**Kick-off memo: six-rotor crop-spraying drone, 10 litres**

Spraying contractors and mid-sized farms ask us for a drone that treats wet corners, terraces and small plots where a tractor cannot go. One operator takes it there in a pick-up, fills it, flies it and packs it again. We plan 300 a year, at a middle price: sound, repairable, not a showpiece.

**Targets**
- Payload: 10 L of spray liquid.
- Take-off mass, full and with battery: no more than 25 kg, the limit of our licence class.
- Full thrust: at least twice the take-off weight.
- Airborne time with a full tank: at least 7 minutes, using 80% of the battery.
- Spray flow: at least 3 L/min in total, as flat fans.
- Ready to fly, everything including the rotor discs inside a 2.3 m circle, to suit our landing mat.
- Packed, standing upright in a space 1.0 × 1.0 m and 0.70 m high. One person packs it without tools, and nothing may come loose on a farm track.

**It must work with**
- Our fleet battery: 44.4 V, 12 Ah, 96 × 90 × 165 mm, 3.0 kg, up to 360 A, with a QS10 anti-spark plug.
- Our granule spreader: M42 × 3 internal thread on its neck, 48 V, 150 W, four-pole M12 plug. It takes the place of liquid spraying.

**Environment**
Pesticide and fertiliser solutions, dust, rain, and a hose-down after each working day. The spraying gear will hit crops now and then.

**Means**
We have an ordinary machine shop with routing, laser cutting and printing, and the usual suppliers of mouldings, castings, extrusions, formed sheet, tube, rubber and circuit boards. Use catalogue items wherever they will do.

# The design

**What 25 kg asks of each rotor**

Twenty-five kilograms is 245 N, so each rotor hovers at 41 N. The brief wants at least 82 N at full thrust. I size for 117 N, which gives 702 N in all and leaves thrust for control.

The rotors stand 702 mm from the centre, and therefore 702 mm from each other. With 640 mm discs the tips pass 62 mm apart and the whole span is 2 × (702 + 320) = 2,044 mm. Filling the 2.3 m circle would allow discs of about 725 mm on a 787 mm radius, and would save hover power. But those longer arms have to be packed, and that decides against them below.

I expect about 68 A in a loaded hover, or 500 W a rotor. With 85% reaching the shaft at 3,500 rpm, the torque is 430 W / 367 rad/s = 1.2 N m. A 6215 outrunner at 180 rpm/V is rated at 1.3 N m and peaks at 3.5. Torque rises with thrust, so full thrust needs 1.2 × 117/41 = 3.4 N m, for seconds. Both margins are under a tenth on an estimated current, so torque and winding heat must be measured before release; the 82 N asked for needs only 2.4 N m. A gearbox would only add mass. Two sealed 6900 bearings carry the shaft. The lower is pressed in and takes the thrust; the upper slides on a 40 N wave washer.

Each blade pulls about 2.6 kN at 5,900 rpm. Its eye has (28 − 16) × 10 = 120 mm² beside the liner, so 22 MPa on average and an estimated 49 MPa at the flank. The PA6-GF30 is moulded over an aluminium liner. Moist, it breaks at about 110 MPa, but heat, repeated starts and the weld line beyond the liner lower that. The eye's fatigue life is not shown: it has to be worked out, then proved by spinning. At 3,600 blades a year, half of each hand, two moulds are justified.

**Getting two metres into one**

Swinging the arms level round the hub is the obvious fold. With pins at 340 mm radius, neighbouring pins are also 340 mm apart, while the rotor sits 362 mm beyond its pin. Each motor would land on the next arm's joint. Plug-off arms would put six power connectors in the spray. So the arms fold down.

The arm axis is 485 mm above the ground and the pin 21 mm lower. The hanging end reaches 413 mm below the pin and clears the ground by 51 mm. The propeller hub then stands 449 mm from the centre, so the packed width is about 900 mm; the antenna sets the height at 604 mm. The larger rotors would need pins at 391 mm, using up the full metre and leaving 17 mm of ground clearance. That is too little for a field.

Folding down has a second benefit: lift closes the joint. Fork and tongue butt above the pin, so full thrust presses the top of the faces together and pulls on the pin with 117 × 362 / 39.5 = 1.1 kN. A 5 mm steel pin in double shear sees 27 MPa. The locking sleeve therefore mainly holds the arm against droop and landing jolts. It is a captive M39 × 1.5 union nut, free after seven turns and stopped after eight, with a sprung catch in its flutes. An over-centre latch would be quicker, but it would snag hoses and need adjusting.

The nozzle rods are short and hang within 2 mm of the motor's axis. By my layout they pass the skid by 16 mm and its tees by 14 as a side arm folds.

**Arms and hub**

Full thrust puts 117 × 590 = 69 N m into the tube at the hub clamp. A 30 × 2 mm tube has a section modulus of 1,155 mm³, so 60 MPa. In one tube the antenna lead's 8 mm hole lies in the top, where 117 × 425 / 1,155 = 43 MPa may rise threefold at its edge, to about 130 MPa. That leaves phenolic laminate no margin, and at about 7 GPa an arm of it would bend some 23 mm in hover and 66 mm at full thrust. So the twelve tubes are carbon fibre, which at the same size bends about a tenth as much and is several times as strong, at a higher price and 0.1 kg more in all. In aluminium they would weigh about 0.7 kg more again, and I have no mass to spare. Bare carbon corrodes the aluminium that grips it, so the tubes have an outer ply of glass, and their ends and holes are sealed with resin.

A single 2 mm hub plate cannot take the root moment: even 120 mm of its width would see about 900 MPa. Two plates 40 mm apart take it as push and pull, 117 × 614 / 42 = 1.7 kN each. A slit aluminium sleeve between them grips each tube.

Root clamps, fork, tongue, sleeve and motor mount are each needed 1,800 times a year, so they start as extruded profiles that bring most of the outline, then are bored, turned or milled. Castings would still need all those bores. The laminate plates are routed. The canopy is vacuum-formed ASA, since one forming tool suits 300 a year better than an injection mould. Legs and skids are sawn 18 × 1.5 mm aluminium tube in turned sockets and moulded tees.

**Liquid, without holes in the tank**

The tank hangs between the splayed legs on four brackets, with up to four shims each because mouldings vary. Blow moulding is too costly to tool for 300, so it is rotationally moulded HDPE with 3 mm walls. Inserts sit in blind pockets, and the threads are collars welded round the necks, so neither pierces the wetted wall. The sump thread is M42 × 3 because the spreader requires it.

The bought diaphragm pump gives 5 L/min open and up to 3.5 bar. Eight 110-015 tips pass about 0.57 L/min each at 2.8 bar; for 3 L/min they need 0.375 each, or 2.8 × (0.375/0.57)² = 1.2 bar. Main hoses are 8 mm and arm hoses 6 mm, clipped level with the fold pin. Silicone boots let the nozzle rods give when they hit a crop.

**Power and leads**

The pack lies on the tank under two straps, between end stops. Six controllers at 56 A ask 340 A for seconds; the pack gives 360. Sagging to 40 V, it would have to give 15,000 / 40 = 375 A, so the controllers need a current limit that keeps the total under 360. AWG4 leads run from a socket on a rear leg to a power board in the hub, and AWG14 pairs run inside the arms. Folding draws out some 40 mm of lead, while the 635 mm run has at most 38 mm over the straight line. So the run must be longer; the first arm must show by how much, and that fork and tongue do not nip the slack as they close.

**Building and servicing it**

Landing gear comes first, then the lower plate with clamps and power board. Complete arms slide in and are plugged up before the upper plate closes the hub. Tank, rods, hoses, avionics and canopy follow, then the blades and their holders. Motor, pod and controller are run on the bench and come off an arm as one unit. The pod's seams and its joint to the arm are shut with sealant, so removing or opening it means cleaning and resealing.

**Against the brief**

The weight saving, longer arm leads, arm strap and brakes, current limit, lift fuse, second radio link and sleeve switches that I call for are not in the model below yet. All hold up its release, the weight saving too: part-filled, it misses the 10 L payload.

- 10 L payload: missed. Within 25 kg the aircraft lifts only about 8.8 L, as the next sum shows. The tank's volume is to be tested by filling.
- 25 kg: missed with a full tank. The budget is 12 + 3 + 10 = 25.0 kg, with no reserve. Without the blade holders, which stay on the ground, the pieces come to about 12.7 kg, and I estimate leads and hoses at 0.5 kg. That makes 13.2 + 3 + 10 = 26.2 kg, which is 1.2 kg too much, and the fill drops to about 8.8 L. That much, plus what the other changes add, must come off the arms' machined aluminium, whose strength then has to be worked out again.
- Twice the weight in thrust: 702/245 = 2.9 by calculation; to be tested on a thrust stand.
- 7 minutes: 12 Ah × 0.8 / 68 A = 8.5 minutes; to be tested, as the current is an estimate.
- 3 L/min: to be tested with water.
- 2.3 m circle: met, 2.04 m.
- Packed space: about 0.90 m wide and 0.60 m high, inside 1.0 and 0.70 m, but met only once longer leads let the arms hang fully.
- Packing alone without tools, secure on a track: missed as drawn, since the leads in the arms are too short for the fold; with longer ones, to be tested. Four arms have blade holders; on the two side arms only pivot friction holds the blades. Nothing keeps the lowered arms from swinging on the track: a strap round all six must be added. The arms have no damper and must be lowered by hand. One that slips can strike a hand or foot, so HOLD ARM, THEN LOOSEN is laser-marked on top of each fork, in its black anodising; six dampers would add mass that I do not have. A mark does not stop a fall, so this hazard stays open until a light friction brake at each fold is added and proved.
- Battery: met for size and plug. The peak at full thrust is within the pack's 360 A only above about 42 V, hence the current limit; how warm leads and power board get is to be tested.
- Spreader: thread and plug met. Supply to be tested: 150 W at 44.4 V is 3.4 A, close under the 4 A of fuse and plug. It hangs to about 45 mm above the ground; the fit beside the plumbing is to be tried.
- Chemicals, dust, rain and hose-down: to be tested.
- Crop strikes: to be tested.
- Middle price: not costed.

Three more safety gaps must be closed. The lift circuit has no fuse: it needs one at the battery socket that carries 360 A for seconds yet melts on a short, and is tested, as a false trip drops the aircraft. Pulling the battery plug, under the rotors, is its only wired stop: a second radio link must be able to cut all six throttle signals. No sensor reports an unlocked arm, so the pre-flight list names all six sleeves, and a switch that only a closed sleeve presses must block arming.

design.py (build123d, millimetres) builds the pieces and their assembly, and ends with product, the parts list, where each made piece names the folder of its shop programs. Its other words: bodies: what moves as one, the first standing still; joins: how the copies of a body hold; joints: a tree, each at 0 in the pose drawn; stops: copies that meet at the end of a range; order: each copy with the way it comes from, and how far; show: about six seconds of the product at work; beside: lies by the product; carries: the load of its use; yearly: how many are made in a year; spec: the ratings, loads, sizes and flows of such a product; drives: what moves each axis; tools: tool points with their payload; balances: it walks, flies, swims or balances; harnesses: wires and cables with their ends, holds and runs, cut to length. Part 1 of 4:

FILE: design.py
"""Six-rotor crop sprayer, 10 litres, with arms that fold down. The nose points to -y."""
from collections import namedtuple
from functools import cache
from math import atan2, cos, degrees, radians, sin, tan

from build123d import *


X, Y, Z = Vector(1, 0, 0), Vector(0, 1, 0), Vector(0, 0, 1)
UP = (Align.CENTER, Align.CENTER, Align.MIN)
DOWN = (Align.CENTER, Align.CENTER, Align.MAX)
PITCH = {3: 0.5, 4: 0.7, 5: 0.8}
M3_CLEAR, M4_CLEAR, PEG_HOLE = 3.4, 4.5, 3.2
LEAD_IN, STRETCH = 0.5, 0.7  # a chamfer, and how much smaller a soft bore is than what it grips
DOWEL_D, DOWEL_PRESS, DOWEL_SLIP = 3, 2.98, 3.1
CORE_DRAFT = tan(radians(0.6))
Bore = namedtuple("Bore", "at along d depth thread", defaults=[0])  # thread: the tapped length


def polar(r, angle):
    return r * cos(radians(angle)), r * sin(radians(angle))


# Axes. Along an arm, x runs outward from the hub's centre and z up from the tube's axis.
ARM_Z = 485
ARM_ANGLES = range(0, 360, 60)
CORNER_ANGLES = range(30, 360, 60)
ROTOR_R = 702
FOLD_R, FOLD_DROP, FOLD_ANGLE = 340, 21, 90
SPRAY_ARMS, HOLDER_ARMS, FOAM_ARM, MAST_ARM = (0, 3, 4, 5), (2, 4, 5), 1, 4
TUBE_D, TUBE_WALL = 30, 2
CLAMP_SEAT, GLUE_SEAT, STOP_BORE = TUBE_D + 0.1, TUBE_D + 0.2, 27  # bored seats for the tube, and the shoulder that it stops on

# Hub
PLATE_T, HUB_GAP = 2, 40
FLOOR_Z, ROOF_Z = ARM_Z - HUB_GAP / 2, ARM_Z + HUB_GAP / 2 + PLATE_T
HUB_FLAT, HUB_CORNER = 120, 122  # from the centre to an arm's face, and to the face between two arms
ROOF_INSET, HATCH_R = 5.5, 63
CLAMP_RS, CLAMP_W, CLAMP_T, CLAMP_D, CLAMP_SCREW_Y, SLIT = (74, 108), 46, 8, 37, 19, 1.5
INNER_TUBE_R, CLAMP_DOWEL_R, CLAMP_DOWEL_L, CLAMP_HEAD_HOLE = 66, 91, 6, 6.5
CLAMP_FROM, CLAMP_TO = INNER_TUBE_R - 2, CLAMP_RS[1] + CLAMP_T / 2
CLAMP_IN = [(CLAMP_SEAT / 2 + 1, CLAMP_TO), (CLAMP_SEAT / 2, CLAMP_TO - 1), (CLAMP_SEAT / 2, INNER_TUBE_R)]
CLAMP_HOLES = [hole for r in CLAMP_RS for hole in (
    *(Bore((r, s * CLAMP_SCREW_Y, -HUB_GAP / 2), Z, 3, 9, 7) for s in (-1, 1)), *(Bore((r, y, HUB_GAP / 2), -Z, 3, 9, 7) for y in (0, CLAMP_SCREW_Y)),
    Bore((r, -CLAMP_SCREW_Y, HUB_GAP / 2), -Z, M3_CLEAR, HUB_GAP / 2), Bore((r, -CLAMP_SCREW_Y, -SLIT / 2), -Z, 3, 12, 10.5))]
CLAMP_DOWELS = [Bore((CLAMP_DOWEL_R, s * CLAMP_SCREW_Y, -HUB_GAP / 2), Z, DOWEL_PRESS, CLAMP_DOWEL_L) for s in (-1, 1)]
NOTCH_W, GROMMET_L = 40, 34
BOARD_R, BOARD_T, SPACER_H, INSULATOR_T = 61, 1.6, 6, 0.5
BOARD_Z = FLOOR_Z + SPACER_H
POST_R, POST_D, POST_H = 55, 6, 50
DECK_Z = BOARD_Z + BOARD_T + POST_H
DECK_R, DECK_SLOT, DECK_SLOT_Y = 61, (56, 12), 41
MOTOR_SOCKET_R, OUTLET_SOCKET_R, SIGNAL_SOCKET, SPRAY_SOCKET, SPREADER_SOCKET = 26, 38, (48, -8), (-48, -10), (47, 12)
CONTROL_NETS = [*(f"PWM{n}" for n in range(1, 7)), "DISC", "GATE", "PUMP", "FLOW", "SENSOR", "GND"]
MAIN_PAD, MAIN_PAD_D, MAIN_PAD_HOLE = (9, 38), 11, 7
MAIN_GROMMET, LEAD_GROMMET, COAX_GROMMET = (13, 8.3), (12, 4.4), (7, 1.8)  # the hole in the floor, and the bore that grips one lead
LEAD_PORTS, COAX_PORTS = ([polar(82, a) for a in angles] for angles in ((210, 330), (30, 150)))

# Canopy
CANOPY_WALL, CANOPY_DRAFT = 2, 3
SEAL_W, SEAL_T, RIM_GAP = 3.5, 2, 1.4  # the foam is squeezed by 30%
CROWN_H, CROWN_R = 76, 440
HUMP_FOOT, HUMP_H, HUMP_R, HUMP_SLOPE, HUMP_BLEND = 55, 95, 260, 35, 25
HUMP_PLAN = [(30, -112), (72, -58), (72, 58), (30, 112)]
CANOPY_SCREW_H, CAMERA_H, CAMERA_SCREW_X, TAIL_LAMP_H = 49, 49, 20, 50
TAB_W, TAB_T, TAB_H = 10, 3.2, 12.7  # stock angle 1/2 x 1/2 x 1/8 inch
CAMERA = (76, 26, 30)
WALL_PLUS, NOSE_PLUS = 0.25, 0.35  # the formed wall runs this much thicker under the screws, and under camera and tail lamp

# Fold joint, with x from its pin
FORK_BACK, FORK_SEAT, FORK_FACE = -49, -11, 25
FORK_D, KNUCKLE_D, CABLE_BORE, FORK_GROOVE = 36, 40, 24, (35, -45, -43)  # a groove: diameter, from, to
LUG_FROM, LUG_TO, LUG_W, LUG_DROP, PAD_H, PAD_W = -14, 13, 25, 30, 21, 10
LOCK_D, LOCK_PITCH, LOCK_TURNS, NOSE_RELIEF = 39, 1.5, 8, (37, LUG_TO, 15.5)  # M39 x 1.5
SLOT_W, TONGUE_W, EYE_R, PIN_D = 12, 11.8, 7.5, 5
TONGUE_D, TONGUE_SEAT, TONGUE_END, TONGUE_TOP, HEEL = 35, 30, 70, 7, 9
COLLAR_D, CONE_TO, TONGUE_BORE = 37.2, 34, 19  # the sleeve pulls on a 45 degree cone behind the tongue's collar
SLEEVE_FROM, SLEEVE_TO, SLEEVE_D, SLEEVE_FLUTES, FLUTE_DEPTH = 15, 60, 45, 18, 1.2
FORK_SCREW_XS, TONGUE_SCREW_X, PAWL_SCREW_XS, BUTTON_HEAD_D = (-39, -18), 65, (-9, -3), 5.7
FORK_OUT = [(FORK_D / 2 - LEAD_IN, FORK_BACK), (FORK_D / 2, FORK_BACK + LEAD_IN), (FORK_D / 2, LUG_FROM), (29, LUG_FROM), (33, LUG_FROM + 4),
            (33, LUG_TO - 7), (26, LUG_TO), (LOCK_D / 2, LUG_TO), (LOCK_D / 2, FORK_FACE - 1), (LOCK_D / 2 - 1, FORK_FACE)]
FORK_IN = [(GLUE_SEAT / 2 + LEAD_IN, FORK_BACK), (GLUE_SEAT / 2, FORK_BACK + LEAD_IN), (GLUE_SEAT / 2, FORK_SEAT), (CABLE_BORE / 2 + 1, FORK_SEAT),
           (CABLE_BORE / 2, FORK_SEAT + 1), (CABLE_BORE / 2, FORK_FACE - 1), (CABLE_BORE / 2 + 1, FORK_FACE)]
FORK_PIN_HOLE = Bore((0, LUG_W / 2, -FOLD_DROP), -Y, PIN_D, LUG_W + 3)
FORK_HOLES = [Bore((x, s * FORK_D / 2, 0), -s * Y, 3, 6, 4) for x in FORK_SCREW_XS for s in (-1, 1)] + [Bore((x, 0, PAD_H), -Z, 3, 6, 4.5) for x in PAWL_SCREW_XS]
TONGUE_OUT = [(30, -EYE_R), (30, HEEL), (22, LUG_TO), (COLLAR_D / 2, LUG_TO), (COLLAR_D / 2, CONE_TO - (COLLAR_D - TONGUE_D) / 2), (TONGUE_D / 2, CONE_TO),
              (TONGUE_D / 2, TONGUE_END - 1), (TONGUE_D / 2 - 1, TONGUE_END)]
TONGUE_IN = [(GLUE_SEAT / 2 + LEAD_IN, TONGUE_END), (GLUE_SEAT / 2, TONGUE_END - LEAD_IN), (GLUE_SEAT / 2, TONGUE_SEAT)]
TONGUE_HOLES = [*(Bore((TONGUE_SCREW_X, s * TONGUE_D / 2, 0), -s * Y, 3, 6, 4) for s in (-1, 1)), Bore((TONGUE_SEAT, 0, 3), -X, TONGUE_BORE, 12)]
SLEEVE_OUT = [(PAD_H - LEAD_IN, SLEEVE_FROM), (PAD_H, SLEEVE_FROM + LEAD_IN), (PAD_H, SLEEVE_FROM + 4), (PAD_H + 2, SLEEVE_FROM + 6), (PAD_H + 2, SLEEVE_TO - 2), (PAD_H, SLEEVE_TO)]
SLEEVE_BORE, SLEEVE_LIP, SLEEVE_RELIEF = 37.4, TONGUE_D + 0.2, (39.5, FORK_FACE + 1, FORK_FACE + 5)
SLEEVE_STOP = TONGUE_SCREW_X - BUTTON_HEAD_D / 2 - LOCK_TURNS * LOCK_PITCH  # the step that meets the heads of the tongue's screws
SLEEVE_IN = [(LOCK_D / 2 + 0.3, SLEEVE_FROM), (SLEEVE_BORE / 2, SLEEVE_FROM + 1), (SLEEVE_BORE / 2, CONE_TO - (SLEEVE_BORE - TONGUE_D) / 2),
             (SLEEVE_LIP / 2, CONE_TO - (SLEEVE_LIP - TONGUE_D) / 2), (SLEEVE_LIP / 2, SLEEVE_STOP), (SLEEVE_RELIEF[0] / 2, SLEEVE_STOP), (SLEEVE_RELIEF[0] / 2, SLEEVE_TO)]
PAWL_W, PAWL_LEAF, PAWL_NOSE = 8, 1.6, (17, 25, 3)  # the nose: from, to, width
PAWL = [(-13, 0), (PAWL_NOSE[1], 0), (PAWL_NOSE[1], PAWL_LEAF), (7, PAWL_LEAF), (6, 3), (6.5, 9.5), (4.5, 10), (3, 3), (2, PAWL_LEAF), (-13, PAWL_LEAF)]
PAWL_HOLES = [Bore((x, 0, PAWL_LEAF), -Z, PEG_HOLE, 5) for x in PAWL_SCREW_XS]

# Rotor unit, with x from the motor's axis
MOUNT_FROM, MOUNT_TO, MOUNT_D, MOUNT_W, MOUNT_TOP, MOUNT_FLANGE = -36, 36, 35, 36, 17, (51, 3)
EAR_W, EAR_DROP, PINCH_XS, PINCH_DROP = 18, 23, (-30, -18), 19.3
TUBE_END, LAMP_SEAT, PEG_XS, LENS_SCREW_X = 24, 26, (-4, 10), 31.5
MOUNT_IN = [(CLAMP_SEAT / 2 + 0.8, MOUNT_FROM), (CLAMP_SEAT / 2, MOUNT_FROM + 0.8), (CLAMP_SEAT / 2, TUBE_END)]
LAMP_IN = [(TUBE_D / 2 + LEAD_IN, MOUNT_TO), (TUBE_D / 2, MOUNT_TO - LEAD_IN), (TUBE_D / 2, LAMP_SEAT)]
SAW_D, SAW_REACH = 50, 1 - TUBE_D / 2  # the slitting saw stops under the motor's axis, so the lamp's room stays shut
LEAD_X, LEAD_HOLE = -20, 19  # passes the XT60 plug
POD_DOWELS, POD_DOWEL_L = [polar(31.5, s * 25) for s in (-1, 1)], 8
MOUNT_DOWELS = [Bore((x, y, MOUNT_TOP), -Z, DOWEL_PRESS, 4.5) for x, y in POD_DOWELS]
POD_SCREW, NOZZLE_X, NOZZLE_SCREW = 21, 2, (11, 5)
POD_SCREWS = [(a * POD_SCREW, b * POD_SCREW) for a in (-1, 1) for b in (-1, 1)]
NOZZLE_SCREWS = [(s * NOZZLE_SCREW[0], s * NOZZLE_SCREW[1]) for s in (-1, 1)]
MOUNT_HOLES = ([Bore((x, s * MOUNT_W / 2, 0), -s * Y, 3, 7, 5) for x in (*PEG_XS, LENS_SCREW_X) for s in (-1, 1)]
               + [Bore((x, -EAR_W / 2, -PINCH_DROP), Y, M3_CLEAR, EAR_W / 2 + 0.5) for x in PINCH_XS]
               + [Bore((x, EAR_W / 2, -PINCH_DROP), -Y, 3, 11, EAR_W / 2 + 0.5) for x in PINCH_XS]
               + [Bore((NOZZLE_X + x, y, -EAR_DROP), Z, 3, 6.5, 5) for x, y in NOZZLE_SCREWS])
INNER_TUBE_L = FOLD_R + FORK_SEAT - INNER_TUBE_R
OUTER_TUBE_R = FOLD_R + TONGUE_SEAT
OUTER_TUBE_L = ROTOR_R + TUBE_END - OUTER_TUBE_R
MAST_R, MAST_D, MAST_SEAT, MAST_L, MAST_FOOT = 277, 10, 18, 90, (36, 16, 32)
INNER_TUBE_HOLES = ([Bore((FOLD_R + x - INNER_TUBE_R, s * TUBE_D / 2, 0), -s * Y, PEG_HOLE, 5) for x in FORK_SCREW_XS for s in (-1, 1)]
                    + [Bore((CLAMP_RS[0] - INNER_TUBE_R, 0, TUBE_D / 2), -Z, PEG_HOLE, 5)])
MAST_LEAD_HOLE = Bore((MAST_R - INNER_TUBE_R, 0, TUBE_D / 2), -Z, 8, 7)
OUTER_TUBE_HOLES = ([Bore((ROTOR_R + x - OUTER_TUBE_R, s * TUBE_D / 2, 0), -s * Y, PEG_HOLE, 5) for x in PEG_XS for s in (-1, 1)]
                    + [Bore((TONGUE_SCREW_X - TONGUE_SEAT, s * TUBE_D / 2, 0), -s * Y, PEG_HOLE, 5) for s in (-1, 1)]
                    + [Bore((ROTOR_R + LEAD_X - OUTER_TUBE_R, 0, TUBE_D / 2), -Z, LEAD_HOLE, 10)])
POD_D, POD_TAIL, POD_W, POD_H, POD_WALL, POD_BOSS_R, POD_PILOT = 72, 72, 42, 16, 2, 4.1, 53
COVER_SCREWS, COVER_T = [(-62, -18), (-62, 18)], 2
POD_Z = MOUNT_TOP + COVER_T
POD_TOP = POD_Z + POD_H
FINS, FIN_T, FIN_L, FIN_H, FIN_PITCH = 5, 2.5, 17, 6, 7
ESC, ESC_X = (60, 29, 13.5), -39
ESC_Z = POD_TOP - POD_WALL - ESC[2]
PHASE_Y, PHASE_HOLE, PHASE_BORE = 20, 11, 8.4
BEARING_D, BEARING_RACE, BEARING_W, SHAFT_D = 22, 13.8, 6, 10  # 6900, sealed on both sides
# The lower bearing is pressed in (M7) and takes the thrust; the upper one slides (G7) on a wave washer
BEARING_ZS, BEARING_SEAT, FLOATING_SEAT, WAVE_WASHER = (POD_TOP - 1, 52), BEARING_D - 0.01, BEARING_D + 0.02, (21.6, 17.3, 1)
TOWER_D, TOWER_TOP, BASE_TOP = 26, BEARING_ZS[1] + BEARING_W, POD_TOP + 4
STATOR_D, STATOR_H, STATOR_SLOTS, MAGNETS, AIR_GAP, YOKE_D = 62, 15, 24, 28, 0.4, 72
STATOR_Z, WAVE_Z = TOWER_TOP - STATOR_H, BEARING_ZS[1] - WAVE_WASHER[2]
BASE_OUT = [(POD_PILOT / 2 - 0.3, BEARING_ZS[0]), (POD_PILOT / 2, BEARING_ZS[0] + 0.3), (POD_PILOT / 2, POD_TOP), (POD_D / 2, POD_TOP), (POD_D / 2, POD_TOP + 2),
            (POD_D / 2 - 2, BASE_TOP), (14.5, BASE_TOP), (14.5, STATOR_Z), (TOWER_D / 2 - 0.02, STATOR_Z), (TOWER_D / 2 - 0.02, TOWER_TOP - LEAD_IN), (TOWER_D / 2 - LEAD_IN, TOWER_TOP)]
BASE_IN = [(BEARING_SEAT / 2 + 0.3, BEARING_ZS[0]), (BEARING_SEAT / 2, BEARING_ZS[0] + 0.3), (BEARING_SEAT / 2, BEARING_ZS[0] + BEARING_W), (9.5, BEARING_ZS[0] + BEARING_W),
           (9.5, WAVE_Z), (FLOATING_SEAT / 2, WAVE_Z), (FLOATING_SEAT / 2, TOWER_TOP - 0.3), (FLOATING_SEAT / 2 + 0.3, TOWER_TOP)]
BASE_HOLES = [Bore((x, y, POD_TOP), Z, 3, 7, 5) for x, y in POD_SCREWS] + [Bore((0, PHASE_Y, BASE_TOP), -Z, PHASE_HOLE, 9)]
BELL_D, BELL_RIM, BELL_EDGE, BELL_TOP, BELL_CEILING = 76, 42, 65, 66, 61
# The bell is a radial fan: air comes in under its rim, rises between the coils, and is thrown out through slots in its ceiling and holes in its side.
VENTS, VENT_D, VENT_Z = 18, 4.5, 61
FAN_SLOT_W, FAN_SLOT_RS, FAN_SLOT_TOP = 4, (18, 31.5), 63.5
FLANGE_D, FLANGE_ZS, SHOULDER_D, SPIGOT_TOP = 25, (59.5, 64), 13.5, 70  # the hub's screws clamp the bell on the shaft's flange
BELL_OUT = [(BELL_D / 2 - LEAD_IN, BELL_RIM), (BELL_D / 2, BELL_RIM + LEAD_IN), (BELL_D / 2, BELL_EDGE - 1), (BELL_D / 2 - 1, BELL_EDGE), (17, BELL_TOP)]
BELL_IN = [(YOKE_D / 2 + LEAD_IN, BELL_RIM), (YOKE_D / 2 + 0.02, BELL_RIM + LEAD_IN), (YOKE_D / 2 + 0.02, TOWER_TOP), (YOKE_D / 2 - 2, TOWER_TOP), (YOKE_D / 2 - 2, BELL_CEILING),
           (FLANGE_D / 2 + 0.3, BELL_CEILING), (FLANGE_D / 2 + 0.3, FLANGE_ZS[1]), (SHAFT_D / 2, FLANGE_ZS[1]), (SHAFT_D / 2, BELL_TOP)]
HUB_SCREWS = [(a * 8, b * 4.5) for a in (-1, 1) for b in (-1, 1)]
VENT_ANGLES = range(0, 360, 360 // VENTS)
BELL_HOLES = ([Bore((x, y, BELL_TOP), -Z, PEG_HOLE, 5) for x, y in HUB_SCREWS]
              + [Bore((*polar(BELL_D / 2, a), VENT_Z), -Vector(*polar(1, a)), VENT_D, 7) for a in VENT_ANGLES])
SHAFT_FOOT = BEARING_ZS[0] + 0.8  # the washer always bears on the inner ring
SHAFT_OUT = [(SHAFT_D / 2 - LEAD_IN, SHAFT_FOOT), (SHAFT_D / 2, SHAFT_FOOT + LEAD_IN), (SHAFT_D / 2, TOWER_TOP), (SHOULDER_D / 2, TOWER_TOP), (SHOULDER_D / 2, FLANGE_ZS[0]),
             (FLANGE_D / 2, FLANGE_ZS[0]), (FLANGE_D / 2, FLANGE_ZS[1] - 0.3), (FLANGE_D / 2 - 0.3, FLANGE_ZS[1]), (SHAFT_D / 2 - 0.015, FLANGE_ZS[1]),
             (SHAFT_D / 2 - 0.015, SPIGOT_TOP - LEAD_IN), (SHAFT_D / 2 - LEAD_IN, SPIGOT_TOP)]
SHAFT_HOLE = Bore((0, 0, SHAFT_FOOT), Z, 4, 11, 8.5)
FLANGE_HOLES = [Bore((x, y, FLANGE_ZS[1]), -Z, 3, 8, 6) for x, y in HUB_SCREWS]
BEARING_SPACER = (SHOULDER_D, SHAFT_D + 0.2, BEARING_ZS[1] - BEARING_ZS[0] - BEARING_W)
SHAFT_WASHER = (SHOULDER_D, 4.2, 2.5)
LAMP_BOARD_D, LENS_D, LENS_DOME, LENS_WALL, LENS_RIBS = 29.6, 35, 15, 2, 10
LENS_SPIGOT = MOUNT_TO - LAMP_SEAT - BOARD_T

# Propeller
PIVOT_Y, HUB_L, HUB_W, HUB_T, STRAP_T = 22, 70, 26, 5, 3
WASHER, WASHER_T = (24, 8.2), 0.5
# At 5900 rpm a blade pulls 2.6 kN: 22 MPa on the eye's net section, 49 at the hole's flank, 16 under the liner.
ROOT_W, ROOT_T, ROOT_FLAT, PIVOT_D, LINER_D = 28, 10, 13.7, 8, 16
LINER_GROOVE = (15.4, -1, 1)  # keys the liner in the moulding
SHANK_RIM, SHANK_WEB, SHANK_END, SHANK_DRAFT = 3, 4, 31, 5  # the shank is cored from both faces, to an I-section
HUB_BOSS = (HUB_W, 2 * PIVOT_Y - ROOT_W - 0.4, ROOT_T + 2 * WASHER_T)
# The blade's pin bears in hub and plate. It ends under the plate's face, so that its bolt clamps the root between the shims
PIVOT_HEAD, PIVOT_L, PIVOT_BOLT = (12, 1.5), HUB_T + HUB_BOSS[2] + STRAP_T - 0.5, (5, 10)
PIVOT_OUT = [(PIVOT_D / 2 - 0.3, PIVOT_L), (PIVOT_D / 2 - 0.02, PIVOT_L - 0.3), (PIVOT_D / 2 - 0.02, HUB_T), (PIVOT_D / 2 + 0.015, HUB_T - 0.3),
             (PIVOT_D / 2 + 0.015, PIVOT_HEAD[1]), (PIVOT_HEAD[0] / 2, PIVOT_HEAD[1]), (PIVOT_HEAD[0] / 2, 0.2)]
PIVOT_HOLE = Bore((0, 0, PIVOT_L), -Z, PIVOT_BOLT[0], 13.5, 11)
BLADE_Z = BELL_TOP + HUB_T + WASHER_T + ROOT_T / 2
STRAP_Z = BELL_TOP + HUB_T + HUB_BOSS[2]
# Along the blade: x, leading edge, trailing edge, pitch, thickness, thickness at the edges, rise
BLADE = [(15, ROOT_W / 2, -ROOT_W / 2, 0, ROOT_T, ROOT_T, 0), (32, 15, -17, 8, 6.4, 5, 0), (56, 20, -26, 17, 5.2, 1.4, 0), (85, 24, -34, 18, 4.4, 1, -0.5), (120, 23, -32, 15, 3.9, 1, -1.5),
         (160, 21, -27, 12, 3.4, 1, -2.5), (200, 18, -23, 10, 2.9, 1, -3.5), (232, 15.5, -19, 8, 2.5, 1, -4.5), (272, 11, -14, 7, 2, 1, -5.5), (298, 3, -10, 6, 1.5, 1, -6.5)]
HOLDER_R, HOLDER_Z = ROTOR_R - BLADE[7][0], BLADE_Z + BLADE[7][6]
HOLDER_SLOT, HOLDER_GAP = (86, 5), 1.2  # the slot pinches the blades
# A jaw is (bore, mouth, wall). In TPU of 55 Shore D it pulls off the tube at some 15 N, in EVA foam at 5
HOLDER_T, HOLDER_WEB, HOLDER_HOOK, JAW_T, JAW = 10, 5, 3.6, 25, (29, 26, 7.5)
FOAM_T, FOAM_WEB, FOAM_JAW = 20, 10, (27, 20, 21)

# Landing gear. Along a leg, z runs up from the skid's axis and x outward.
SKID_X, SKID_Z, SKID_L, FOAM_L = 266, 15, 480, 108
LEG_D, LEG_WALL, LEG_Y, SPLAY = 18, 1.5, 52, 20.5
LEG_RUN = (FLOOR_Z - PLATE_T - SKID_Z) / cos(radians(SPLAY))
TEE_D, TEE_L, TEE_REACH, TEE_SEAT, TEE_BOLT, TEE_RUN_BOLT, BOLT_SEAT = 24, 44, 40, 13, 29, 15, 12.5
BAR_AT, BAR_SEAT = 116, 16
BAR_X, BAR_Z = SKID_X - BAR_AT * sin(radians(SPLAY)), SKID_Z + BAR_AT * cos(radians(SPLAY))
SOCKET_D, SOCKET_L, SOCKET_SEAT, SOCKET_BOLT, SOCKET_SCREW_Y = 25, 44, 16, 32, 6
LEG_L = LEG_RUN - SOCKET_SEAT - TEE_SEAT
BRACKET_AT, BRACKET_L, BRACKET_PAD = 348, 16, 12.5
# The moulded tank varies by 1%: each bracket takes from none to four shims, and its screw has play
TANK_SHIM, TANK_SHIMS, TANK_SCREW_HOLE = (12, 4.3, 1), 2, 5.5
PLUG_AT, PLUG_X, PLUG_Y, PLUG_RISE = 423, 11, 40, 24
PLUG, PLUG_PIN, PLUG_PIN_D, PLUG_PIN_L, PLUG_FLANGE, PLUG_SCREW_Y = (34, 32, 15), 8, 10, 14, (3, 50), 21  # QS10
BRANCH_AT, BRANCH_Y, LEG_CLIP_T, LEG_CLIP_WALL, CLIP_TAIL = 377, 21, 10, 5, 38
AERIAL_AT, AERIAL_L, ACCESSORY_AT, ACCESSORY_L = 255, 110, 190, 40
SOCKET_HOLES = [Bore((0, s * SOCKET_SCREW_Y, 0), Vector(sin(radians(-SPLAY)), 0, -cos(radians(SPLAY))), 4, 12, 9.5) for s in (-1, 1)] + [Bore((SOCKET_D / 2, 0, -SOCKET_BOLT), -X, M3_CLEAR, SOCKET_D + 2)]
LEG_HOLES = [Bore((LEG_D / 2, 0, z - TEE_SEAT), -X, d, LEG_D + 2) for z, d in ((TEE_BOLT, M3_CLEAR), (BRACKET_AT, TANK_SCREW_HOLE), (LEG_RUN - SOCKET_BOLT, M3_CLEAR))]
REAR_LEG_HOLES = [Bore((0, LEG_D / 2, BAR_AT - TEE_SEAT), -Y, M3_CLEAR, LEG_D + 2), Bore((LEG_D / 2, 0, PLUG_AT - TEE_SEAT), -X, M3_CLEAR, LEG_D + 2)]
TEE_BOLTS, BAR_BOLTS = [(TEE_RUN_BOLT, 0), (0, TEE_BOLT)], [(0, 0), (TEE_BOLT, 0)]
BAR_END_OUT = [(BOLT_SEAT - 2, TEE_REACH), (BOLT_SEAT, TEE_REACH - 5), (BOLT_SEAT, -18)]
BAR_END_IN = [(LEG_D / 2 + LEAD_IN, TEE_REACH), (LEG_D / 2 + 0.05, TEE_REACH - LEAD_IN), (LEG_D / 2 + 0.05, BAR_SEAT)]
BAR_END_HOLES = [Bore((*polar(18, 90 - SPLAY), 0), -Vector(*polar(1, 90 - SPLAY)), LEG_D + 0.25, 38), *(Bore((x, y, BOLT_SEAT), -Z, M3_CLEAR, 27) for x, y in BAR_BOLTS)]
SKID_HOLES = [Bore((LEG_D / 2, s * (LEG_Y + TEE_RUN_BOLT), 0), -X, M3_CLEAR, LEG_D + 2) for s in (-1, 1)]
BAR_HOLES = [Bore((s * (BAR_X - TEE_BOLT), LEG_D / 2, 0), -Y, M3_CLEAR, LEG_D + 2) for s in (-1, 1)]
BRACKET_HOLES = [Bore((BRACKET_PAD, 0, 0), -X, TANK_SCREW_HOLE, 2 * BRACKET_PAD + 3), Bore((0, 0, BRACKET_L / 2), -Z, LEG_D + 0.25, BRACKET_L + 7)]

# Tank
TANK_WALL, TANK_EDGE_R = 3, 10
TANK_FLOOR, TANK_BELT, TANK_TOP, TANK_RIM, TRAY_Z = 160, 275, 353, 332, 312
NUT_D, NUT_L, NUT_FLANGE, NUT_POCKET = 7, 9, 1, (6.92, 10.5)  # knurled inserts in blind pockets of the wall
TANK_STAND_OFF = BRACKET_PAD + TANK_SHIMS * TANK_SHIM[2] + NUT_FLANGE


def tank_side(z):
    """The tank's upper side runs parallel to the legs."""
    return SKID_X - (z - SKID_Z) * tan(radians(SPLAY)) - TANK_STAND_OFF / cos(radians(SPLAY))


NECK_D, NECK_TILT, NECK_TOP, NECK_BEND, NECK_BEND_R, NECK_EDGE_R = 90, 15, (-230, 370), 41, 55, 7
KEEL, KEEL_SLOPE, CHIN_Y, STERN_Y, BROW_YS = 34, 30, -142, 176, (-166, -76)
BROW_NUT, BROW_RIB, BROW_RIB_L, NECK_BEAD_DROP, RIM_NOTCH_W = (70, 70), (82, 40), 50, 19, 24  # across the front slope, and up it
TANK_FRONT = [(KEEL, TANK_FLOOR), (112, 218), (tank_side(TANK_BELT), TANK_BELT), (tank_side(TANK_TOP), TANK_TOP)]
TANK_SIDE = [(-KEEL, TANK_FLOOR), (CHIN_Y, TANK_FLOOR - (CHIN_Y + KEEL) * tan(radians(KEEL_SLOPE))), (BROW_YS[0], TANK_BELT), (BROW_YS[1], TANK_TOP),
             (96, TANK_TOP), (206, TANK_BELT), (STERN_Y, TANK_FLOOR + (STERN_Y - KEEL) * tan(radians(NECK_TILT))), (KEEL, TANK_FLOOR)]
TRAY, TRAY_Y = (196, 152), 8
SPOUT_D, SPOUT_H, SPOUT_BORE = 72, 16, 58
SUMP_D, SUMP_H, SUMP_BORE = 42, 22, 28
SUMP_Z = TANK_FLOOR - SUMP_H
CAP_PITCH, CAP_RELIEF, GASKET_SEAT, GASKET_INSET = 3, 6, 1.5, 2
GASKET_T, GASKET_SET, CAP_WALL, RIB_R = 2, 1.6, 2.5, 1.6
FILLER_CAP_H, FILLER_RIBS, OUTLET_CAP_H, OUTLET_RIBS, VENT_AT, VENT_HOLE = 17, 30, 18, 16, (-21, 9), 6
PORT_D, PORT_PITCH, PORT_L = 13.16, 1.337, 8  # G1/4
TRAY_PLATE = (184, 140)
TRAY_SCREWS = [(a * 80, b * 58) for a in (-1, 1) for b in (-1, 1)]
# The pack lies across the tray on a rubber pad, between two stops; each strap goes round its short girth
BATTERY = (96, 90, 165)
BELT_W, BELT_T, BELT_XS, BELT_Y, BELT_SLOT, BELT_GROOVE, BELT_LOOP, BELT_LAP = 20, 2, (-45, 45), BATTERY[0] / 2, 4.5, 3, 400, 100
GRIP_PAD_T, END_STOP_T = 2, 12
PUMP_AT, PUMP_AXIS, PUMP_PORT_Y, PUMP_PORT_Z, PUMP_W, PUMP_FOOT = 76, 30, 71, 20, 50, 3
PUMP_SCREWS = [(a * 31, b * 22) for a in (-1, 1) for b in (-1, 1)]

# Spray line
HOSE_D, HOSE_BORE, DROP_D, DROP_BORE, PUSH_IN, COLLET_BITE = 8, 5, 6, 4, 8, 0.45
FITTING_D, FITTING_L, STUB_L = 14, 20, 48
METER_L, ELBOW_DROP, ELBOW_TURN = 56, 22, 18  # turned forward, clear of the folded nozzles
CLIP_RS, CLIP_T, CLIP_DROP, CLIP_WALL = (258, 522), 3, 21.5, 3.2
NOZZLE_FLANGE, ROD_D, ROD_TOP, ROD_L, BOOT_D, BOOT_L = (31, 10), 12, 56, 108, 19, 42
NOZZLE_MOUNT_OUT = [(ROD_D / 2 - LEAD_IN, -31), (ROD_D / 2, LEAD_IN - 31), (ROD_D / 2, -NOZZLE_FLANGE[1]), (NOZZLE_FLANGE[0] / 2, -NOZZLE_FLANGE[1]), (NOZZLE_FLANGE[0] / 2, 0)]
NOZZLE_MOUNT_HOLES = [Bore((x, y, 0), -Z, M3_CLEAR, 13) for x, y in NOZZLE_SCREWS]
INLET_X, INLET_Z, TWIN_DROP, TWIN_SPLAY, TWIN_L = -14, 8, 40, 40, 18
DROP_R, DROP_ANGLE, COUPLING_L = 110, 30, 34

# Avionics
CONTROLLER, POWER_MODULE, RECEIVER, MODULE_R, TAPE_T = (72, 48, 16), (28, 36, 12), (28, 36, 12), 92, 1
PUCK_D = 50

BATTERY_AT = Pos(-70, -556, 0) * Rot(0, 0, -3)
BALANCE_PLUG = (16, 6, 10)
BALANCE_PLUG_AT = BATTERY_AT * Pos(-(BATTERY[0] + BALANCE_PLUG[0]) / 2, -37, 80)
CHARGER, CHARGER_AT = (150, 240, 66), Pos(-337, -514, 0) * Rot(0, 0, 2)
CASE, CASE_AT = (196, 154, 76), Pos(106, -534, 0) * Rot(0, 0, -3)
SPREADER_D, SPREADER_H, SPREADER_AT = 146, 66, Pos(340, -526, 0)
SPREADER_NECK_H, SPREADER_THREAD_L, SERVO_ANGLE, PARKED_L = 39, 12, -65, 34
PARKING = Rot(0, 0, SERVO_ANGLE) * Pos(SPREADER_D / 2 + 10, 0, 42) * Rot(0, 90, 0)  # the back of the lead's plug, parked in a blind socket

# Places
FLIP = Rot(180, 0, 0)
ARMS = [Pos(0, 0, ARM_Z) * Rot(0, 0, a) for a in ARM_ANGLES]
FOLDS = [a * Pos(FOLD_R, 0, 0) for a in ARMS]
MOTORS = [a * Pos(ROTOR_R, 0, 0) for a in ARMS]
PIVOTS = [m * Pos(0, s * PIVOT_Y, BLADE_Z) * Rot(0, 0, 180) for m in MOTORS for s in (-1, 1)]
RODS = [MOTORS[k] * Pos(NOZZLE_X, 0, 0) for k in SPRAY_ARMS]
NOZZLES = [r * Pos(0, 0, -ROD_TOP - ROD_L) for r in RODS]
TWINS = [Pos(0, 0, -TWIN_DROP) * Rot(180 + s * TWIN_SPLAY, 0, 0) for s in (-1, 1)]
DROP_END = Pos(-DROP_R, 0, 0) * Rot(0, -DROP_ANGLE, 0) * Pos(DROP_R, 0, 0)
COUPLINGS = [n * Pos(INLET_X, 0, INLET_Z) * DROP_END for n in NOZZLES]
SKIDS = [Rot(0, 0, a) * Pos(SKID_X, 0, SKID_Z) * Rot(0, -SPLAY, 0) for a in (0, 180)]
LEG_SIDES = (-1, 1, -1, 1)  # front right, rear right, rear left, front left
LEGS = [SKIDS[k // 2] * Pos(0, s * LEG_Y, 0) for k, s in enumerate(LEG_SIDES)]
BAR_ENDS = [Plane(origin=(s * BAR_X, LEG_Y, BAR_Z), x_dir=-s * X, z_dir=s * Y).location for s in (1, -1)]
SKID_TEES = [leg * Plane(origin=(0, 0, 0), x_dir=s * Y, z_dir=s * X).location for leg, s in zip(LEGS, LEG_SIDES)]
BRANCHES = [LEGS[k] * Pos(0, 0, BRANCH_AT) * Rot(0, 0, 90 * LEG_SIDES[k]) for k in (0, 3)]
AERIAL_CLIPS = [LEGS[k] * Pos(0, 0, AERIAL_AT) * Rot(0, 0, 90 * LEG_SIDES[k]) for k in (1, 2)]
ACCESSORY_CLIP = LEGS[0] * Pos(0, 0, ACCESSORY_AT) * Rot(0, 0, 90)
*AERIALS, ACCESSORY = (clip * Pos(BRANCH_Y, 0, 12) for clip in (*AERIAL_CLIPS, ACCESSORY_CLIP))
SPOUT = Pos(0, *NECK_TOP) * Rot(NECK_TILT, 0, 0)
FILLER = SPOUT * Pos(0, 0, SPOUT_H + GASKET_SET)
SUMP = Pos(0, 0, TANK_FLOOR) * FLIP
OUTLET = SUMP * Pos(0, 0, SUMP_H + GASKET_SET)
ELBOW = Pos(0, 0, SUMP_Z - GASKET_SET - PORT_L) * Rot(0, 0, ELBOW_TURN)
METER = ELBOW * Pos(-FITTING_L - STUB_L + 2 * PUSH_IN - METER_L / 2, 0, -ELBOW_DROP)
PUMP_SEAT = Pos(0, -KEEL, TANK_FLOOR) * Rot(180 - KEEL_SLOPE, 0, 0) * Pos(0, PUMP_AT, 0)
PUMP = PUMP_SEAT * Pos(0, 0, NUT_FLANGE)
PUMP_PORTS = [PUMP * Pos(s * PUMP_W / 2, PUMP_PORT_Y, PUMP_PORT_Z) * Rot(0, 90 * s, 0) for s in (-1, 1)]
SPLITTER = PUMP_PORTS[1] * Pos(0, 0, 2 * FITTING_L + STUB_L - 2 * PUSH_IN)
TRAY_AT = Pos(0, TRAY_Y, TRAY_Z + NUT_FLANGE)
BROW = Pos(0, BROW_YS[0], TANK_BELT) * Rot(degrees(atan2(TANK_TOP - TANK_BELT, BROW_YS[1] - BROW_YS[0])), 0, 0)
TANK_NUTS = ([leg * Pos(-TANK_STAND_OFF, 0, BRACKET_AT) * Rot(0, 90, 0) for leg in LEGS] + [Pos(x, TRAY_Y + y, TRAY_Z) for x, y in TRAY_SCREWS]
             + [PUMP_SEAT * Pos(x, y, 0) for x, y in PUMP_SCREWS] + [BROW * Pos(s * BROW_NUT[0], BROW_NUT[1], 0) for s in (-1, 1)])
NECK_HOLES = [Bore((0, 0, SUMP_Z), Z, SUMP_BORE, 15), Bore((SPOUT * Pos(0, 0, SPOUT_H)).position, -Plane(SPOUT).z_dir, SPOUT_BORE, 24)]
WYES = [b * Pos(BRANCH_Y, 0, 4 + LEG_CLIP_T / 2) for b in BRANCHES]
POWER_MODULE_AT, RECEIVER_AT = (Rot(0, 0, a) * Pos(MODULE_R, 0, ROOF_Z) for a in (150, 30))
MAST, PLUG_HOLDER = ARMS[MAST_ARM] * Pos(MAST_R, 0, 0), LEGS[2] * Pos(0, 0, PLUG_AT) * FLIP
MAIN_SOCKET = PLUG_HOLDER * Pos(PLUG_X, PLUG_Y, -PLUG_RISE)


def on_canopy(angle, height):
    """A place on the canopy's skirt, from its rim: z points out of the wall and y up it."""
    flat = HUB_FLAT if angle in ARM_ANGLES else HUB_CORNER
    return Rot(0, 0, angle + 90) * Pos(0, height * tan(radians(CANOPY_DRAFT)) - flat, height) * Rot(90 - CANOPY_DRAFT, 0, 0)


def sideways(x, y):
    """A screw's place on the side of an arm, with its head outward."""
    return Pos(x, y, 0) * Rot(-90 if y > 0 else 90, 0, 0)


CANOPY = Pos(0, 0, FLOOR_Z)
NOSE, TAIL = on_canopy(270, CAMERA_H), on_canopy(90, TAIL_LAMP_H)
CAMERA_AT, TAIL_LAMP_AT = (CANOPY * p * Pos(0, 0, NOSE_PLUS) for p in (NOSE, TAIL))
CANOPY_HOLES = [Bore((p * Pos(0, 0, 1)).position, -Plane(p).z_dir, d, 7) for p, d in
                [*((on_canopy(a, CANOPY_SCREW_H), M3_CLEAR) for a in ARM_ANGLES), *((NOSE * Pos(s * CAMERA_SCREW_X, 0, 0), M3_CLEAR) for s in (-1, 1)), (NOSE, 11), (TAIL, 8)]]
TAB_SEAT = Pos(-CLAMP_RS[1], 0, FLOOR_Z - ROOF_Z) * on_canopy(0, CANOPY_SCREW_H) * Pos(0, 0, -CANOPY_WALL)
TAB_TOE = TAB_SEAT.position.X + TAB_SEAT.position.Z * tan(radians(CANOPY_DRAFT))
TAB_HOLES = [Bore((0, 0, TAB_T), -Z, M3_CLEAR, 5), Bore(TAB_SEAT.position, -Plane(TAB_SEAT).z_dir, 3, 6, 4.5)]
MAST_FOOT_HOLES = [Bore((0, 0, MAST_FOOT[2]), -Z, 8, 22), Bore((0, MAST_FOOT[1] / 2, 26), -Y, 3, 6, 4.5), Bore((0, 0, -MAST_FOOT[0] / 2), Z, 3, 6, 4.5)]


# ---------------------------------------------------------------- sketches and features that many pieces share

def polygon(points, plane=Plane.XY, inset=0):
    with BuildSketch(plane) as outline:
        with BuildLine():
            Polyline(*points, close=True)
        make_face()
        if inset:
            offset(amount=-inset, kind=Kind.INTERSECTION)
    return outline.sketch


def both_sides(half):
    return half + [(-x, y) for x, y in reversed(half)]


def half_section(outside, inside=None, axis=Axis.Z):
    """What lies between two lines of (radius, place along the axis); a solid section if there is no inner one."""
    points = outside + (inside or [(0, outside[0][1]), (0, outside[-1][1])])[::-1]
    return polygon(points if axis == Axis.Z else [(x, r) for r, x in points], Plane.XZ)


def ring(outer, inner, plane=Plane.XY):
    with BuildSketch(plane) as section:
        Circle(outer / 2)
        Circle(inner / 2, mode=Mode.SUBTRACT)
    return section.sketch


def twelve_sides(flat, corner, radius=0):
    """The hub's plan: a face toward each arm and one between each two."""
    with BuildSketch() as plan:
        RegularPolygon(flat, 6, major_radius=False, rotation=30)
        RegularPolygon(corner, 6, major_radius=False, mode=Mode.INTERSECT)
        if radius:
            fillet(plan.vertices(), radius)
    return plan.sketch


def rod(at, along, d, length, mode=Mode.ADD):
    with Locations(Plane(origin=at, z_dir=along)):
        Cylinder(d / 2, length, align=UP, mode=mode)


def groove(d, start, end):
    """Turned round the x axis."""
    extrude(ring(2 * d, d, Plane.YZ.offset(start)), end - start, mode=Mode.SUBTRACT)


def drill(holes):
    """Plain and tapped holes; a tapped one runs on at its core size."""
    for at, along, d, depth, thread in holes:
        rod(at, along, d - PITCH[d] if thread else d, depth, Mode.SUBTRACT)
        if thread:
            rod(at, along, d, thread, Mode.SUBTRACT)


def make_ring(outer, inner, length):
    with BuildPart() as piece:
        extrude(ring(outer, inner), length)
    return piece.part


# ---------------------------------------------------------------- hub

def round_hub(points):
    """Points given beside the first arm, repeated at all six."""
    return [tuple(Vector(*p).rotate(Axis.Z, a))[:2] for a in ARM_ANGLES for p in points]


SLIT_SIDE, SOLID_SIDE = (round_hub([(r, s * CLAMP_SCREW_Y) for r in CLAMP_RS]) for s in (-1, 1))
CLAMP_SCREWS = SLIT_SIDE + SOLID_SIDE
FLOOR_DOWELS, MAIN_PORTS = round_hub([dowel.at[:2] for dowel in CLAMP_DOWELS]), both_sides([MAIN_PAD])
POSTS = [polar(POST_R, a) for a in CORNER_ANGLES]
LEG_TOPS = [tuple((leg * Pos(0, 0, LEG_RUN)).position)[:2] for leg in LEGS]
SOCKET_SCREWS = [(x, y + s * SOCKET_SCREW_Y) for x, y in LEG_TOPS for s in (-1, 1)]


def make_lower_plate():
    with BuildPart() as plate:
        with BuildSketch() as plan:
            add(twelve_sides(HUB_FLAT, HUB_CORNER))
            with Locations(*LEG_TOPS):
                Circle(SOCKET_D / 2 + 2)
            fillet(plan.vertices(), 6)
        extrude(amount=PLATE_T)
        for points, d in ((CLAMP_SCREWS + POSTS, M3_CLEAR), (SOCKET_SCREWS, M4_CLEAR), (FLOOR_DOWELS, DOWEL_SLIP),
                          (MAIN_PORTS, MAIN_GROMMET[0]), (LEAD_PORTS, LEAD_GROMMET[0]), (COAX_PORTS, COAX_GROMMET[0])):
            with Locations(*points):
                Hole(d / 2)
    return plate.part


def make_upper_plate():
    with BuildPart() as plate:
        with BuildSketch():
            add(twelve_sides(HUB_FLAT - ROOF_INSET, HUB_CORNER - ROOF_INSET - 2, 6))
            add(twelve_sides(HATCH_R, HATCH_R, 6), mode=Mode.SUBTRACT)
        extrude(amount=PLATE_T)
        with Locations(*SOLID_SIDE, *round_hub([(r, 0) for r in CLAMP_RS])):
            Hole(M3_CLEAR / 2)
        with Locations(*SLIT_SIDE):
            Hole(CLAMP_HEAD_HOLE / 2)  # the clamp screws bear on the free jaws, clear of the plate
    return plate.part


def make_deck():
    with BuildPart() as deck:
        with BuildSketch():
            add(twelve_sides(DECK_R, DECK_R, 6))
            with Locations((0, DECK_SLOT_Y), (0, -DECK_SLOT_Y)):
                SlotOverall(*DECK_SLOT, mode=Mode.SUBTRACT)
        extrude(amount=PLATE_T)
        with Locations(*POSTS):
            Hole(M3_CLEAR / 2)
    return deck.part


def make_power_board():
    with BuildPart() as board:
        extrude(twelve_sides(BOARD_R, BOARD_R), BOARD_T)
        with Locations(*POSTS):
            Hole(PEG_HOLE / 2)
        with Locations(*MAIN_PORTS):
            Hole(MAIN_PAD_HOLE / 2)
    return board.part


def make_board_insulator():
    with BuildPart() as sheet:
        with BuildSketch():
            add(twelve_sides(BOARD_R, BOARD_R))
            with Locations((0, MAIN_PAD[1])):
                SlotCenterToCenter(2 * MAIN_PAD[0], MAIN_GROMMET[0] + 5, mode=Mode.SUBTRACT)
            with Locations(*POSTS):
                Circle(4, mode=Mode.SUBTRACT)
        extrude(amount=INSULATOR_T)
    return sheet.part


POST_HOLES = [Bore((0, 0, 0), Z, 3, 9.5, 7.5), Bore((0, 0, POST_H), -Z, 3, 9, 7)]


def make_deck_post():
    with BuildPart() as post:
        Cylinder(POST_D / 2, POST_H, align=UP)
        chamfer(post.edges().filter_by(GeomType.CIRCLE), 0.3)
        drill(POST_HOLES)
    return post.part


def clamp_section():
    with BuildSketch(Plane.YZ) as section:
        Circle(CLAMP_D / 2)
        Rectangle(CLAMP_T, HUB_GAP / 2, align=(Align.CENTER, Align.MIN))
        with GridLocations(2 * CLAMP_SCREW_Y, 0, 2, 1):
            Rectangle(CLAMP_T - 1, HUB_GAP)
        fillet(section.vertices(), LEAD_IN)
        Circle(STOP_BORE / 2, mode=Mode.SUBTRACT)
    return section.sketch


def make_root_clamp():
    """An arm's two clamps as one slit sleeve, which turns the arm's bending into push and pull in the two plates."""
    with BuildPart() as clamp:
        extrude(Pos(CLAMP_FROM, 0, 0) * clamp_section(), CLAMP_TO - CLAMP_FROM, dir=X)
        revolve(half_section(CLAMP_IN, axis=Axis.X), Axis.X, mode=Mode.SUBTRACT)
        Box(CLAMP_TO, CLAMP_W, SLIT, align=(Align.MIN, Align.MAX, Align.CENTER), mode=Mode.SUBTRACT)
        drill(CLAMP_HOLES + CLAMP_DOWELS)
    return clamp.part


def make_canopy_seal():
    """The strip under the canopy's rim between two arms."""
    with BuildPart() as seal:
        with BuildSketch():
            add(twelve_sides(HUB_FLAT, HUB_CORNER, 6))
            add(twelve_sides(HUB_FLAT - SEAL_W, HUB_CORNER - SEAL_W, 6), mode=Mode.SUBTRACT)
            with Locations(polar(NOTCH_W, CORNER_ANGLES[0])):
                Polygon((0, 0), *(polar(HUB_FLAT, a) for a in ARM_ANGLES[:2]), align=None, mode=Mode.INTERSECT)
        extrude(amount=SEAL_T)
    return seal.part


def make_arm_grommet():
    """Fills the canopy's notch round a tube; z runs along the tube."""
    with BuildPart() as grommet:
        Box(CLAMP_W + 4, HUB_GAP, 3, align=UP)
        Box(NOTCH_W - 0.4, HUB_GAP, 8, align=UP)
        with BuildSketch(Plane.XZ):
            with BuildLine():
                flare = RadiusArc((19.5, 8), (16, GROMMET_L), 130)
                Polyline(flare @ 1, (0, GROMMET_L), (0, 8), flare @ 0)
            make_face()
        revolve()
        Hole((TUBE_D - STRETCH) / 2)
    return grommet.part


def make_lead_grommet(hole, bore):
    r, lip = hole / 2, 0.65 * hole
    with BuildPart() as grommet:
        revolve(half_section([(lip, -1.5), (lip, 0), (r, 0), (r, PLATE_T), (lip, PLATE_T), (lip, PLATE_T + 1.5)]))
        Hole(bore / 2)
    return grommet.part


def tab_section():
    """An angle whose upright is faced to the canopy's draft."""
    top, back = TAB_TOE - TAB_H * tan(radians(CANOPY_DRAFT)), TAB_TOE - TAB_T
    return polygon([(TAB_TOE - TAB_H, 0), (TAB_TOE, 0), (top, TAB_H), (back, TAB_H), (back, TAB_T), (TAB_TOE - TAB_H, TAB_T)], Plane.XZ)


def make_canopy_tab():
    with BuildPart() as tab:
        extrude(tab_section(), TAB_W / 2, both=True)
        drill(TAB_HOLES)
    return tab.part


def domed(plan, foot, slope, top, radius, corner, edge):
    """A drafted block under a spherical crown, with its corners and its upper edge rounded."""
    with BuildPart() as block:
        extrude(Pos(0, 0, foot) * plan, top - foot + 1, dir=Z, taper=slope)
        fillet([e for e in block.edges() if abs(e.tangent_at(0).Z) > 0.1], corner)
        with Locations((0, 0, top - radius)):
            Sphere(radius, rotation=(90, 0, 0), mode=Mode.INTERSECT)
        fillet(block.faces().filter_by(GeomType.SPHERE).edges(), edge)
    return block.part


@cache
def canopy_body(inset, below=0):
    """The canopy's skin, or what lies inset under it, carried on below the rim."""
    less = inset / cos(radians(CANOPY_DRAFT)) - below * tan(radians(CANOPY_DRAFT))
    with BuildPart() as body:
        add(domed(twelve_sides(HUB_FLAT - less, HUB_CORNER - less), -below, CANOPY_DRAFT, CROWN_H - inset, CROWN_R - inset, 14 - inset, 6 - inset))
        add(domed(polygon(both_sides(HUMP_PLAN), inset=inset / cos(radians(HUMP_SLOPE))), HUMP_FOOT, HUMP_SLOPE, HUMP_H - inset, HUMP_R - inset, 36 - inset, 24 - inset))
        fillet(body.edges(Select.NEW), HUMP_BLEND + inset)
    return body.part


def make_canopy():
    with BuildPart() as canopy:
        add(canopy_body(0, -RIM_GAP))
        add(canopy_body(CANOPY_WALL, 1), mode=Mode.SUBTRACT)
        with PolarLocations(HUB_FLAT, len(ARM_ANGLES)):
            Box(20, NOTCH_W, HUB_GAP, align=UP, mode=Mode.SUBTRACT)
        drill(CANOPY_HOLES)
    return canopy.part


# ---------------------------------------------------------------- arms

def make_inner_tube(extra=()):
    with BuildPart() as tube:
        extrude(ring(TUBE_D, TUBE_D - 2 * TUBE_WALL, Plane.YZ), INNER_TUBE_L)
        drill([*INNER_TUBE_HOLES, *extra])
    return tube.part


def make_mast_arm_tube():
    return make_inner_tube([MAST_LEAD_HOLE])


def make_outer_tube():
    with BuildPart() as tube:
        extrude(ring(TUBE_D, TUBE_D - 2 * TUBE_WALL, Plane.YZ), OUTER_TUBE_L)
        drill(OUTER_TUBE_HOLES)
    return tube.part


def fork_section():
    with BuildSketch(Plane.YZ) as section:
        Circle(KNUCKLE_D / 2)
        RectangleRounded(LUG_W, LUG_DROP, 2, align=(Align.CENTER, Align.MAX))
        RectangleRounded(PAD_W, PAD_H, 0.5, align=(Align.CENTER, Align.MIN))
        Circle(CABLE_BORE / 2 - 1, mode=Mode.SUBTRACT)
    return section.sketch

def make_fold_fork():
    """The inner half of a fold: the tube's socket, the slotted lug, and the threaded nose."""
    with BuildPart() as fork:
        extrude(fork_section(), -FORK_BACK, both=True)
        revolve(half_section(FORK_OUT, FORK_IN, Axis.X), Axis.X, mode=Mode.INTERSECT)
        groove(*FORK_GROOVE)
        groove(*NOSE_RELIEF)
        with Locations((-EYE_R, 0, 0)):
            Box(FORK_FACE + EYE_R, SLOT_W, LUG_DROP, align=(Align.MIN, Align.CENTER, Align.MAX), mode=Mode.SUBTRACT)
        drill([FORK_PIN_HOLE, *FORK_HOLES])
    return fork.part


def tongue_section():
    with BuildSketch(Plane.YZ) as section:
        Circle(COLLAR_D / 2 + 0.4)
        RectangleRounded(TONGUE_W + 2, FOLD_DROP + EYE_R + 1, 1, align=(Align.CENTER, Align.MAX))
    return section.sketch


def tongue_side():
    """The tongue seen along its pin. Its flat heel meets the end of the fork's slot when the arm hangs down."""
    with BuildSketch(Plane.XZ) as side:
        with Locations((0.3 - EYE_R, -FOLD_DROP - EYE_R)):
            Rectangle(FORK_FACE + EYE_R, FOLD_DROP + EYE_R - TONGUE_TOP, align=Align.MIN)
        fillet(side.vertices().group_by(Axis.X)[0], EYE_R + 0.5)
    return side.sketch


def make_fold_tongue():
    with BuildPart() as tongue:
        extrude(tongue_side(), TONGUE_W / 2, both=True)
        rod((FORK_FACE, 0, 0), X, COLLAR_D + 1, TONGUE_END - FORK_FACE)
        revolve(half_section(TONGUE_OUT, axis=Axis.X), Axis.X, mode=Mode.INTERSECT)
        revolve(half_section(TONGUE_IN, axis=Axis.X), Axis.X, mode=Mode.SUBTRACT)
        drill([FORK_PIN_HOLE, *TONGUE_HOLES])
    return tongue.part


def sleeve_section():
    """Each flute is a ratchet tooth: a ramp for the catch when the sleeve is tightened, a square flank against unscrewing."""
    floor, half = SLEEVE_D / 2 - FLUTE_DEPTH, PAWL_NOSE[2] / 2 + 0.2
    with BuildSketch(Plane.YZ) as section:
        Circle(SLEEVE_D / 2)
        with PolarLocations(floor, SLEEVE_FLUTES, 90):
            Polygon((0, -half), (2, -half), (2, half + 4), (0, half), align=None, mode=Mode.SUBTRACT)
        Circle(TONGUE_D / 2 - 0.5, mode=Mode.SUBTRACT)
    return section.sketch


def make_lock_sleeve():
    """A union nut, captive on the tongue: screwed on to the fork's nose, it draws the two faces together."""
    relief, start, end = SLEEVE_RELIEF
    with BuildPart() as sleeve:
        extrude(sleeve_section(), SLEEVE_TO)
        revolve(half_section(SLEEVE_OUT, SLEEVE_IN, Axis.X), Axis.X, mode=Mode.INTERSECT)
        rod((SLEEVE_FROM, 0, 0), X, LOCK_D, start - SLEEVE_FROM, Mode.SUBTRACT)
        rod((start, 0, 0), X, relief, end - start, Mode.SUBTRACT)
    return sleeve.part


def catch_reliefs():
    start, end, width = PAWL_NOSE
    with BuildSketch() as reliefs:
        with Locations((start, 0)), GridLocations(0, PAWL_W + width, 1, 2):
            RectangleRounded(2 * (end - start), PAWL_W, 3.2, align=(Align.MIN, Align.CENTER))
    return reliefs.sketch


def make_sleeve_catch():
    """A leaf whose nose clicks into the sleeve's flutes, with a thumb tab to lift it. It is drawn unbent: a flute lifts it by 0.3, a crest by 1.5."""
    with BuildPart() as catch:
        extrude(polygon(PAWL, Plane.XZ), PAWL_W / 2, both=True)
        extrude(catch_reliefs(), PAWL_LEAF, mode=Mode.SUBTRACT)
        drill(PAWL_HOLES)
    return catch.part


def clip_section(tube, held, apart, wall=CLIP_WALL):
    """A rubber figure of eight, stretched over a tube, with an eye for a hose or fitting along x."""
    with BuildSketch() as section:
        Circle(tube / 2 + wall)
        Rectangle(apart, 3 * wall, align=(Align.MIN, Align.CENTER))
        with Locations((apart, 0)):
            Circle(held / 2 + wall)
            Circle(held / 2, mode=Mode.SUBTRACT)
        Circle((tube - STRETCH) / 2, mode=Mode.SUBTRACT)
    return section.sketch


def make_hose_clip():
    with BuildPart() as clip:
        extrude(clip_section(TUBE_D, DROP_D, CLIP_DROP), CLIP_T / 2, both=True)
    return clip.part


def make_leg_clip(tail=0):
    with BuildPart() as clip:
        with BuildSketch():
            add(clip_section(LEG_D, FITTING_D - STRETCH, BRANCH_Y, LEG_CLIP_WALL))
            if tail:
                with Locations((0, LEG_D / 2)):
                    RectangleRounded(2 * CLIP_WALL, tail - LEG_D / 2, 2, align=(Align.CENTER, Align.MIN))
        extrude(amount=LEG_CLIP_T / 2, both=True)
    return clip.part


def make_branch_clip():
    """With a tail to pull it along the leg."""
    return make_leg_clip(CLIP_TAIL)


def mast_foot_section():
    outer, width, top = MAST_FOOT
    with BuildSketch(Plane.YZ) as section:
        Circle(outer / 2)
        Rectangle(width, top, align=(Align.CENTER, Align.MIN))
        fillet([v for v in section.vertices() if 0 < v.Y < top], 6)
        Circle(TUBE_D / 2 + 0.05, mode=Mode.SUBTRACT)
    return section.sketch


def make_mast_foot():
    with BuildPart() as foot:
        extrude(mast_foot_section(), MAST_FOOT[1] / 2, both=True)
        rod((0, 0, MAST_SEAT), Z, MAST_D + 0.1, MAST_FOOT[2], Mode.SUBTRACT)
        drill(MAST_FOOT_HOLES)
    return foot.part


def make_mast():
    return make_ring(MAST_D, MAST_D - 2, MAST_L)


# ---------------------------------------------------------------- rotor units

def mount_section():
    width, thick = MOUNT_FLANGE
    with BuildSketch(Plane.YZ) as section:
        Circle(MOUNT_D / 2)
        Rectangle(MOUNT_W, 8)
        RectangleRounded(EAR_W, EAR_DROP, 0.5, align=(Align.CENTER, Align.MAX))
        with Locations((0, MOUNT_TOP)):
            Rectangle(width, thick, align=(Align.CENTER, Align.MAX))
            Rectangle(width, thick, align=(Align.CENTER, Align.MIN), mode=Mode.SUBTRACT)
        Circle(STOP_BORE / 2, mode=Mode.SUBTRACT)
    return section.sketch


def pod_plan(inset=0):
    with BuildSketch() as plan:
        Circle(POD_D / 2 - inset)
        Rectangle(POD_TAIL - inset, POD_W - 2 * inset, align=(Align.MAX, Align.CENTER))
        tail, waist = plan.vertices().group_by(Axis.X)[:2]
        fillet(waist, 7.5 + inset)
        fillet(plan.vertices().group_by(Axis.X)[0], 5.5 - inset)
    return plan.sketch


def pod_pocket():
    """What the centre of a cutter reaches between wall and bosses, grown by the corner radius."""
    corner = 3.2
    with BuildSketch() as pocket:
        add(pod_plan(POD_WALL + corner))
        with Locations(*POD_SCREWS):
            Circle(POD_BOSS_R + corner, mode=Mode.SUBTRACT)
        with Locations(*COVER_SCREWS, *POD_DOWELS):
            Circle(3.2 + corner, mode=Mode.SUBTRACT)
        offset(amount=corner)
    return pocket.sketch
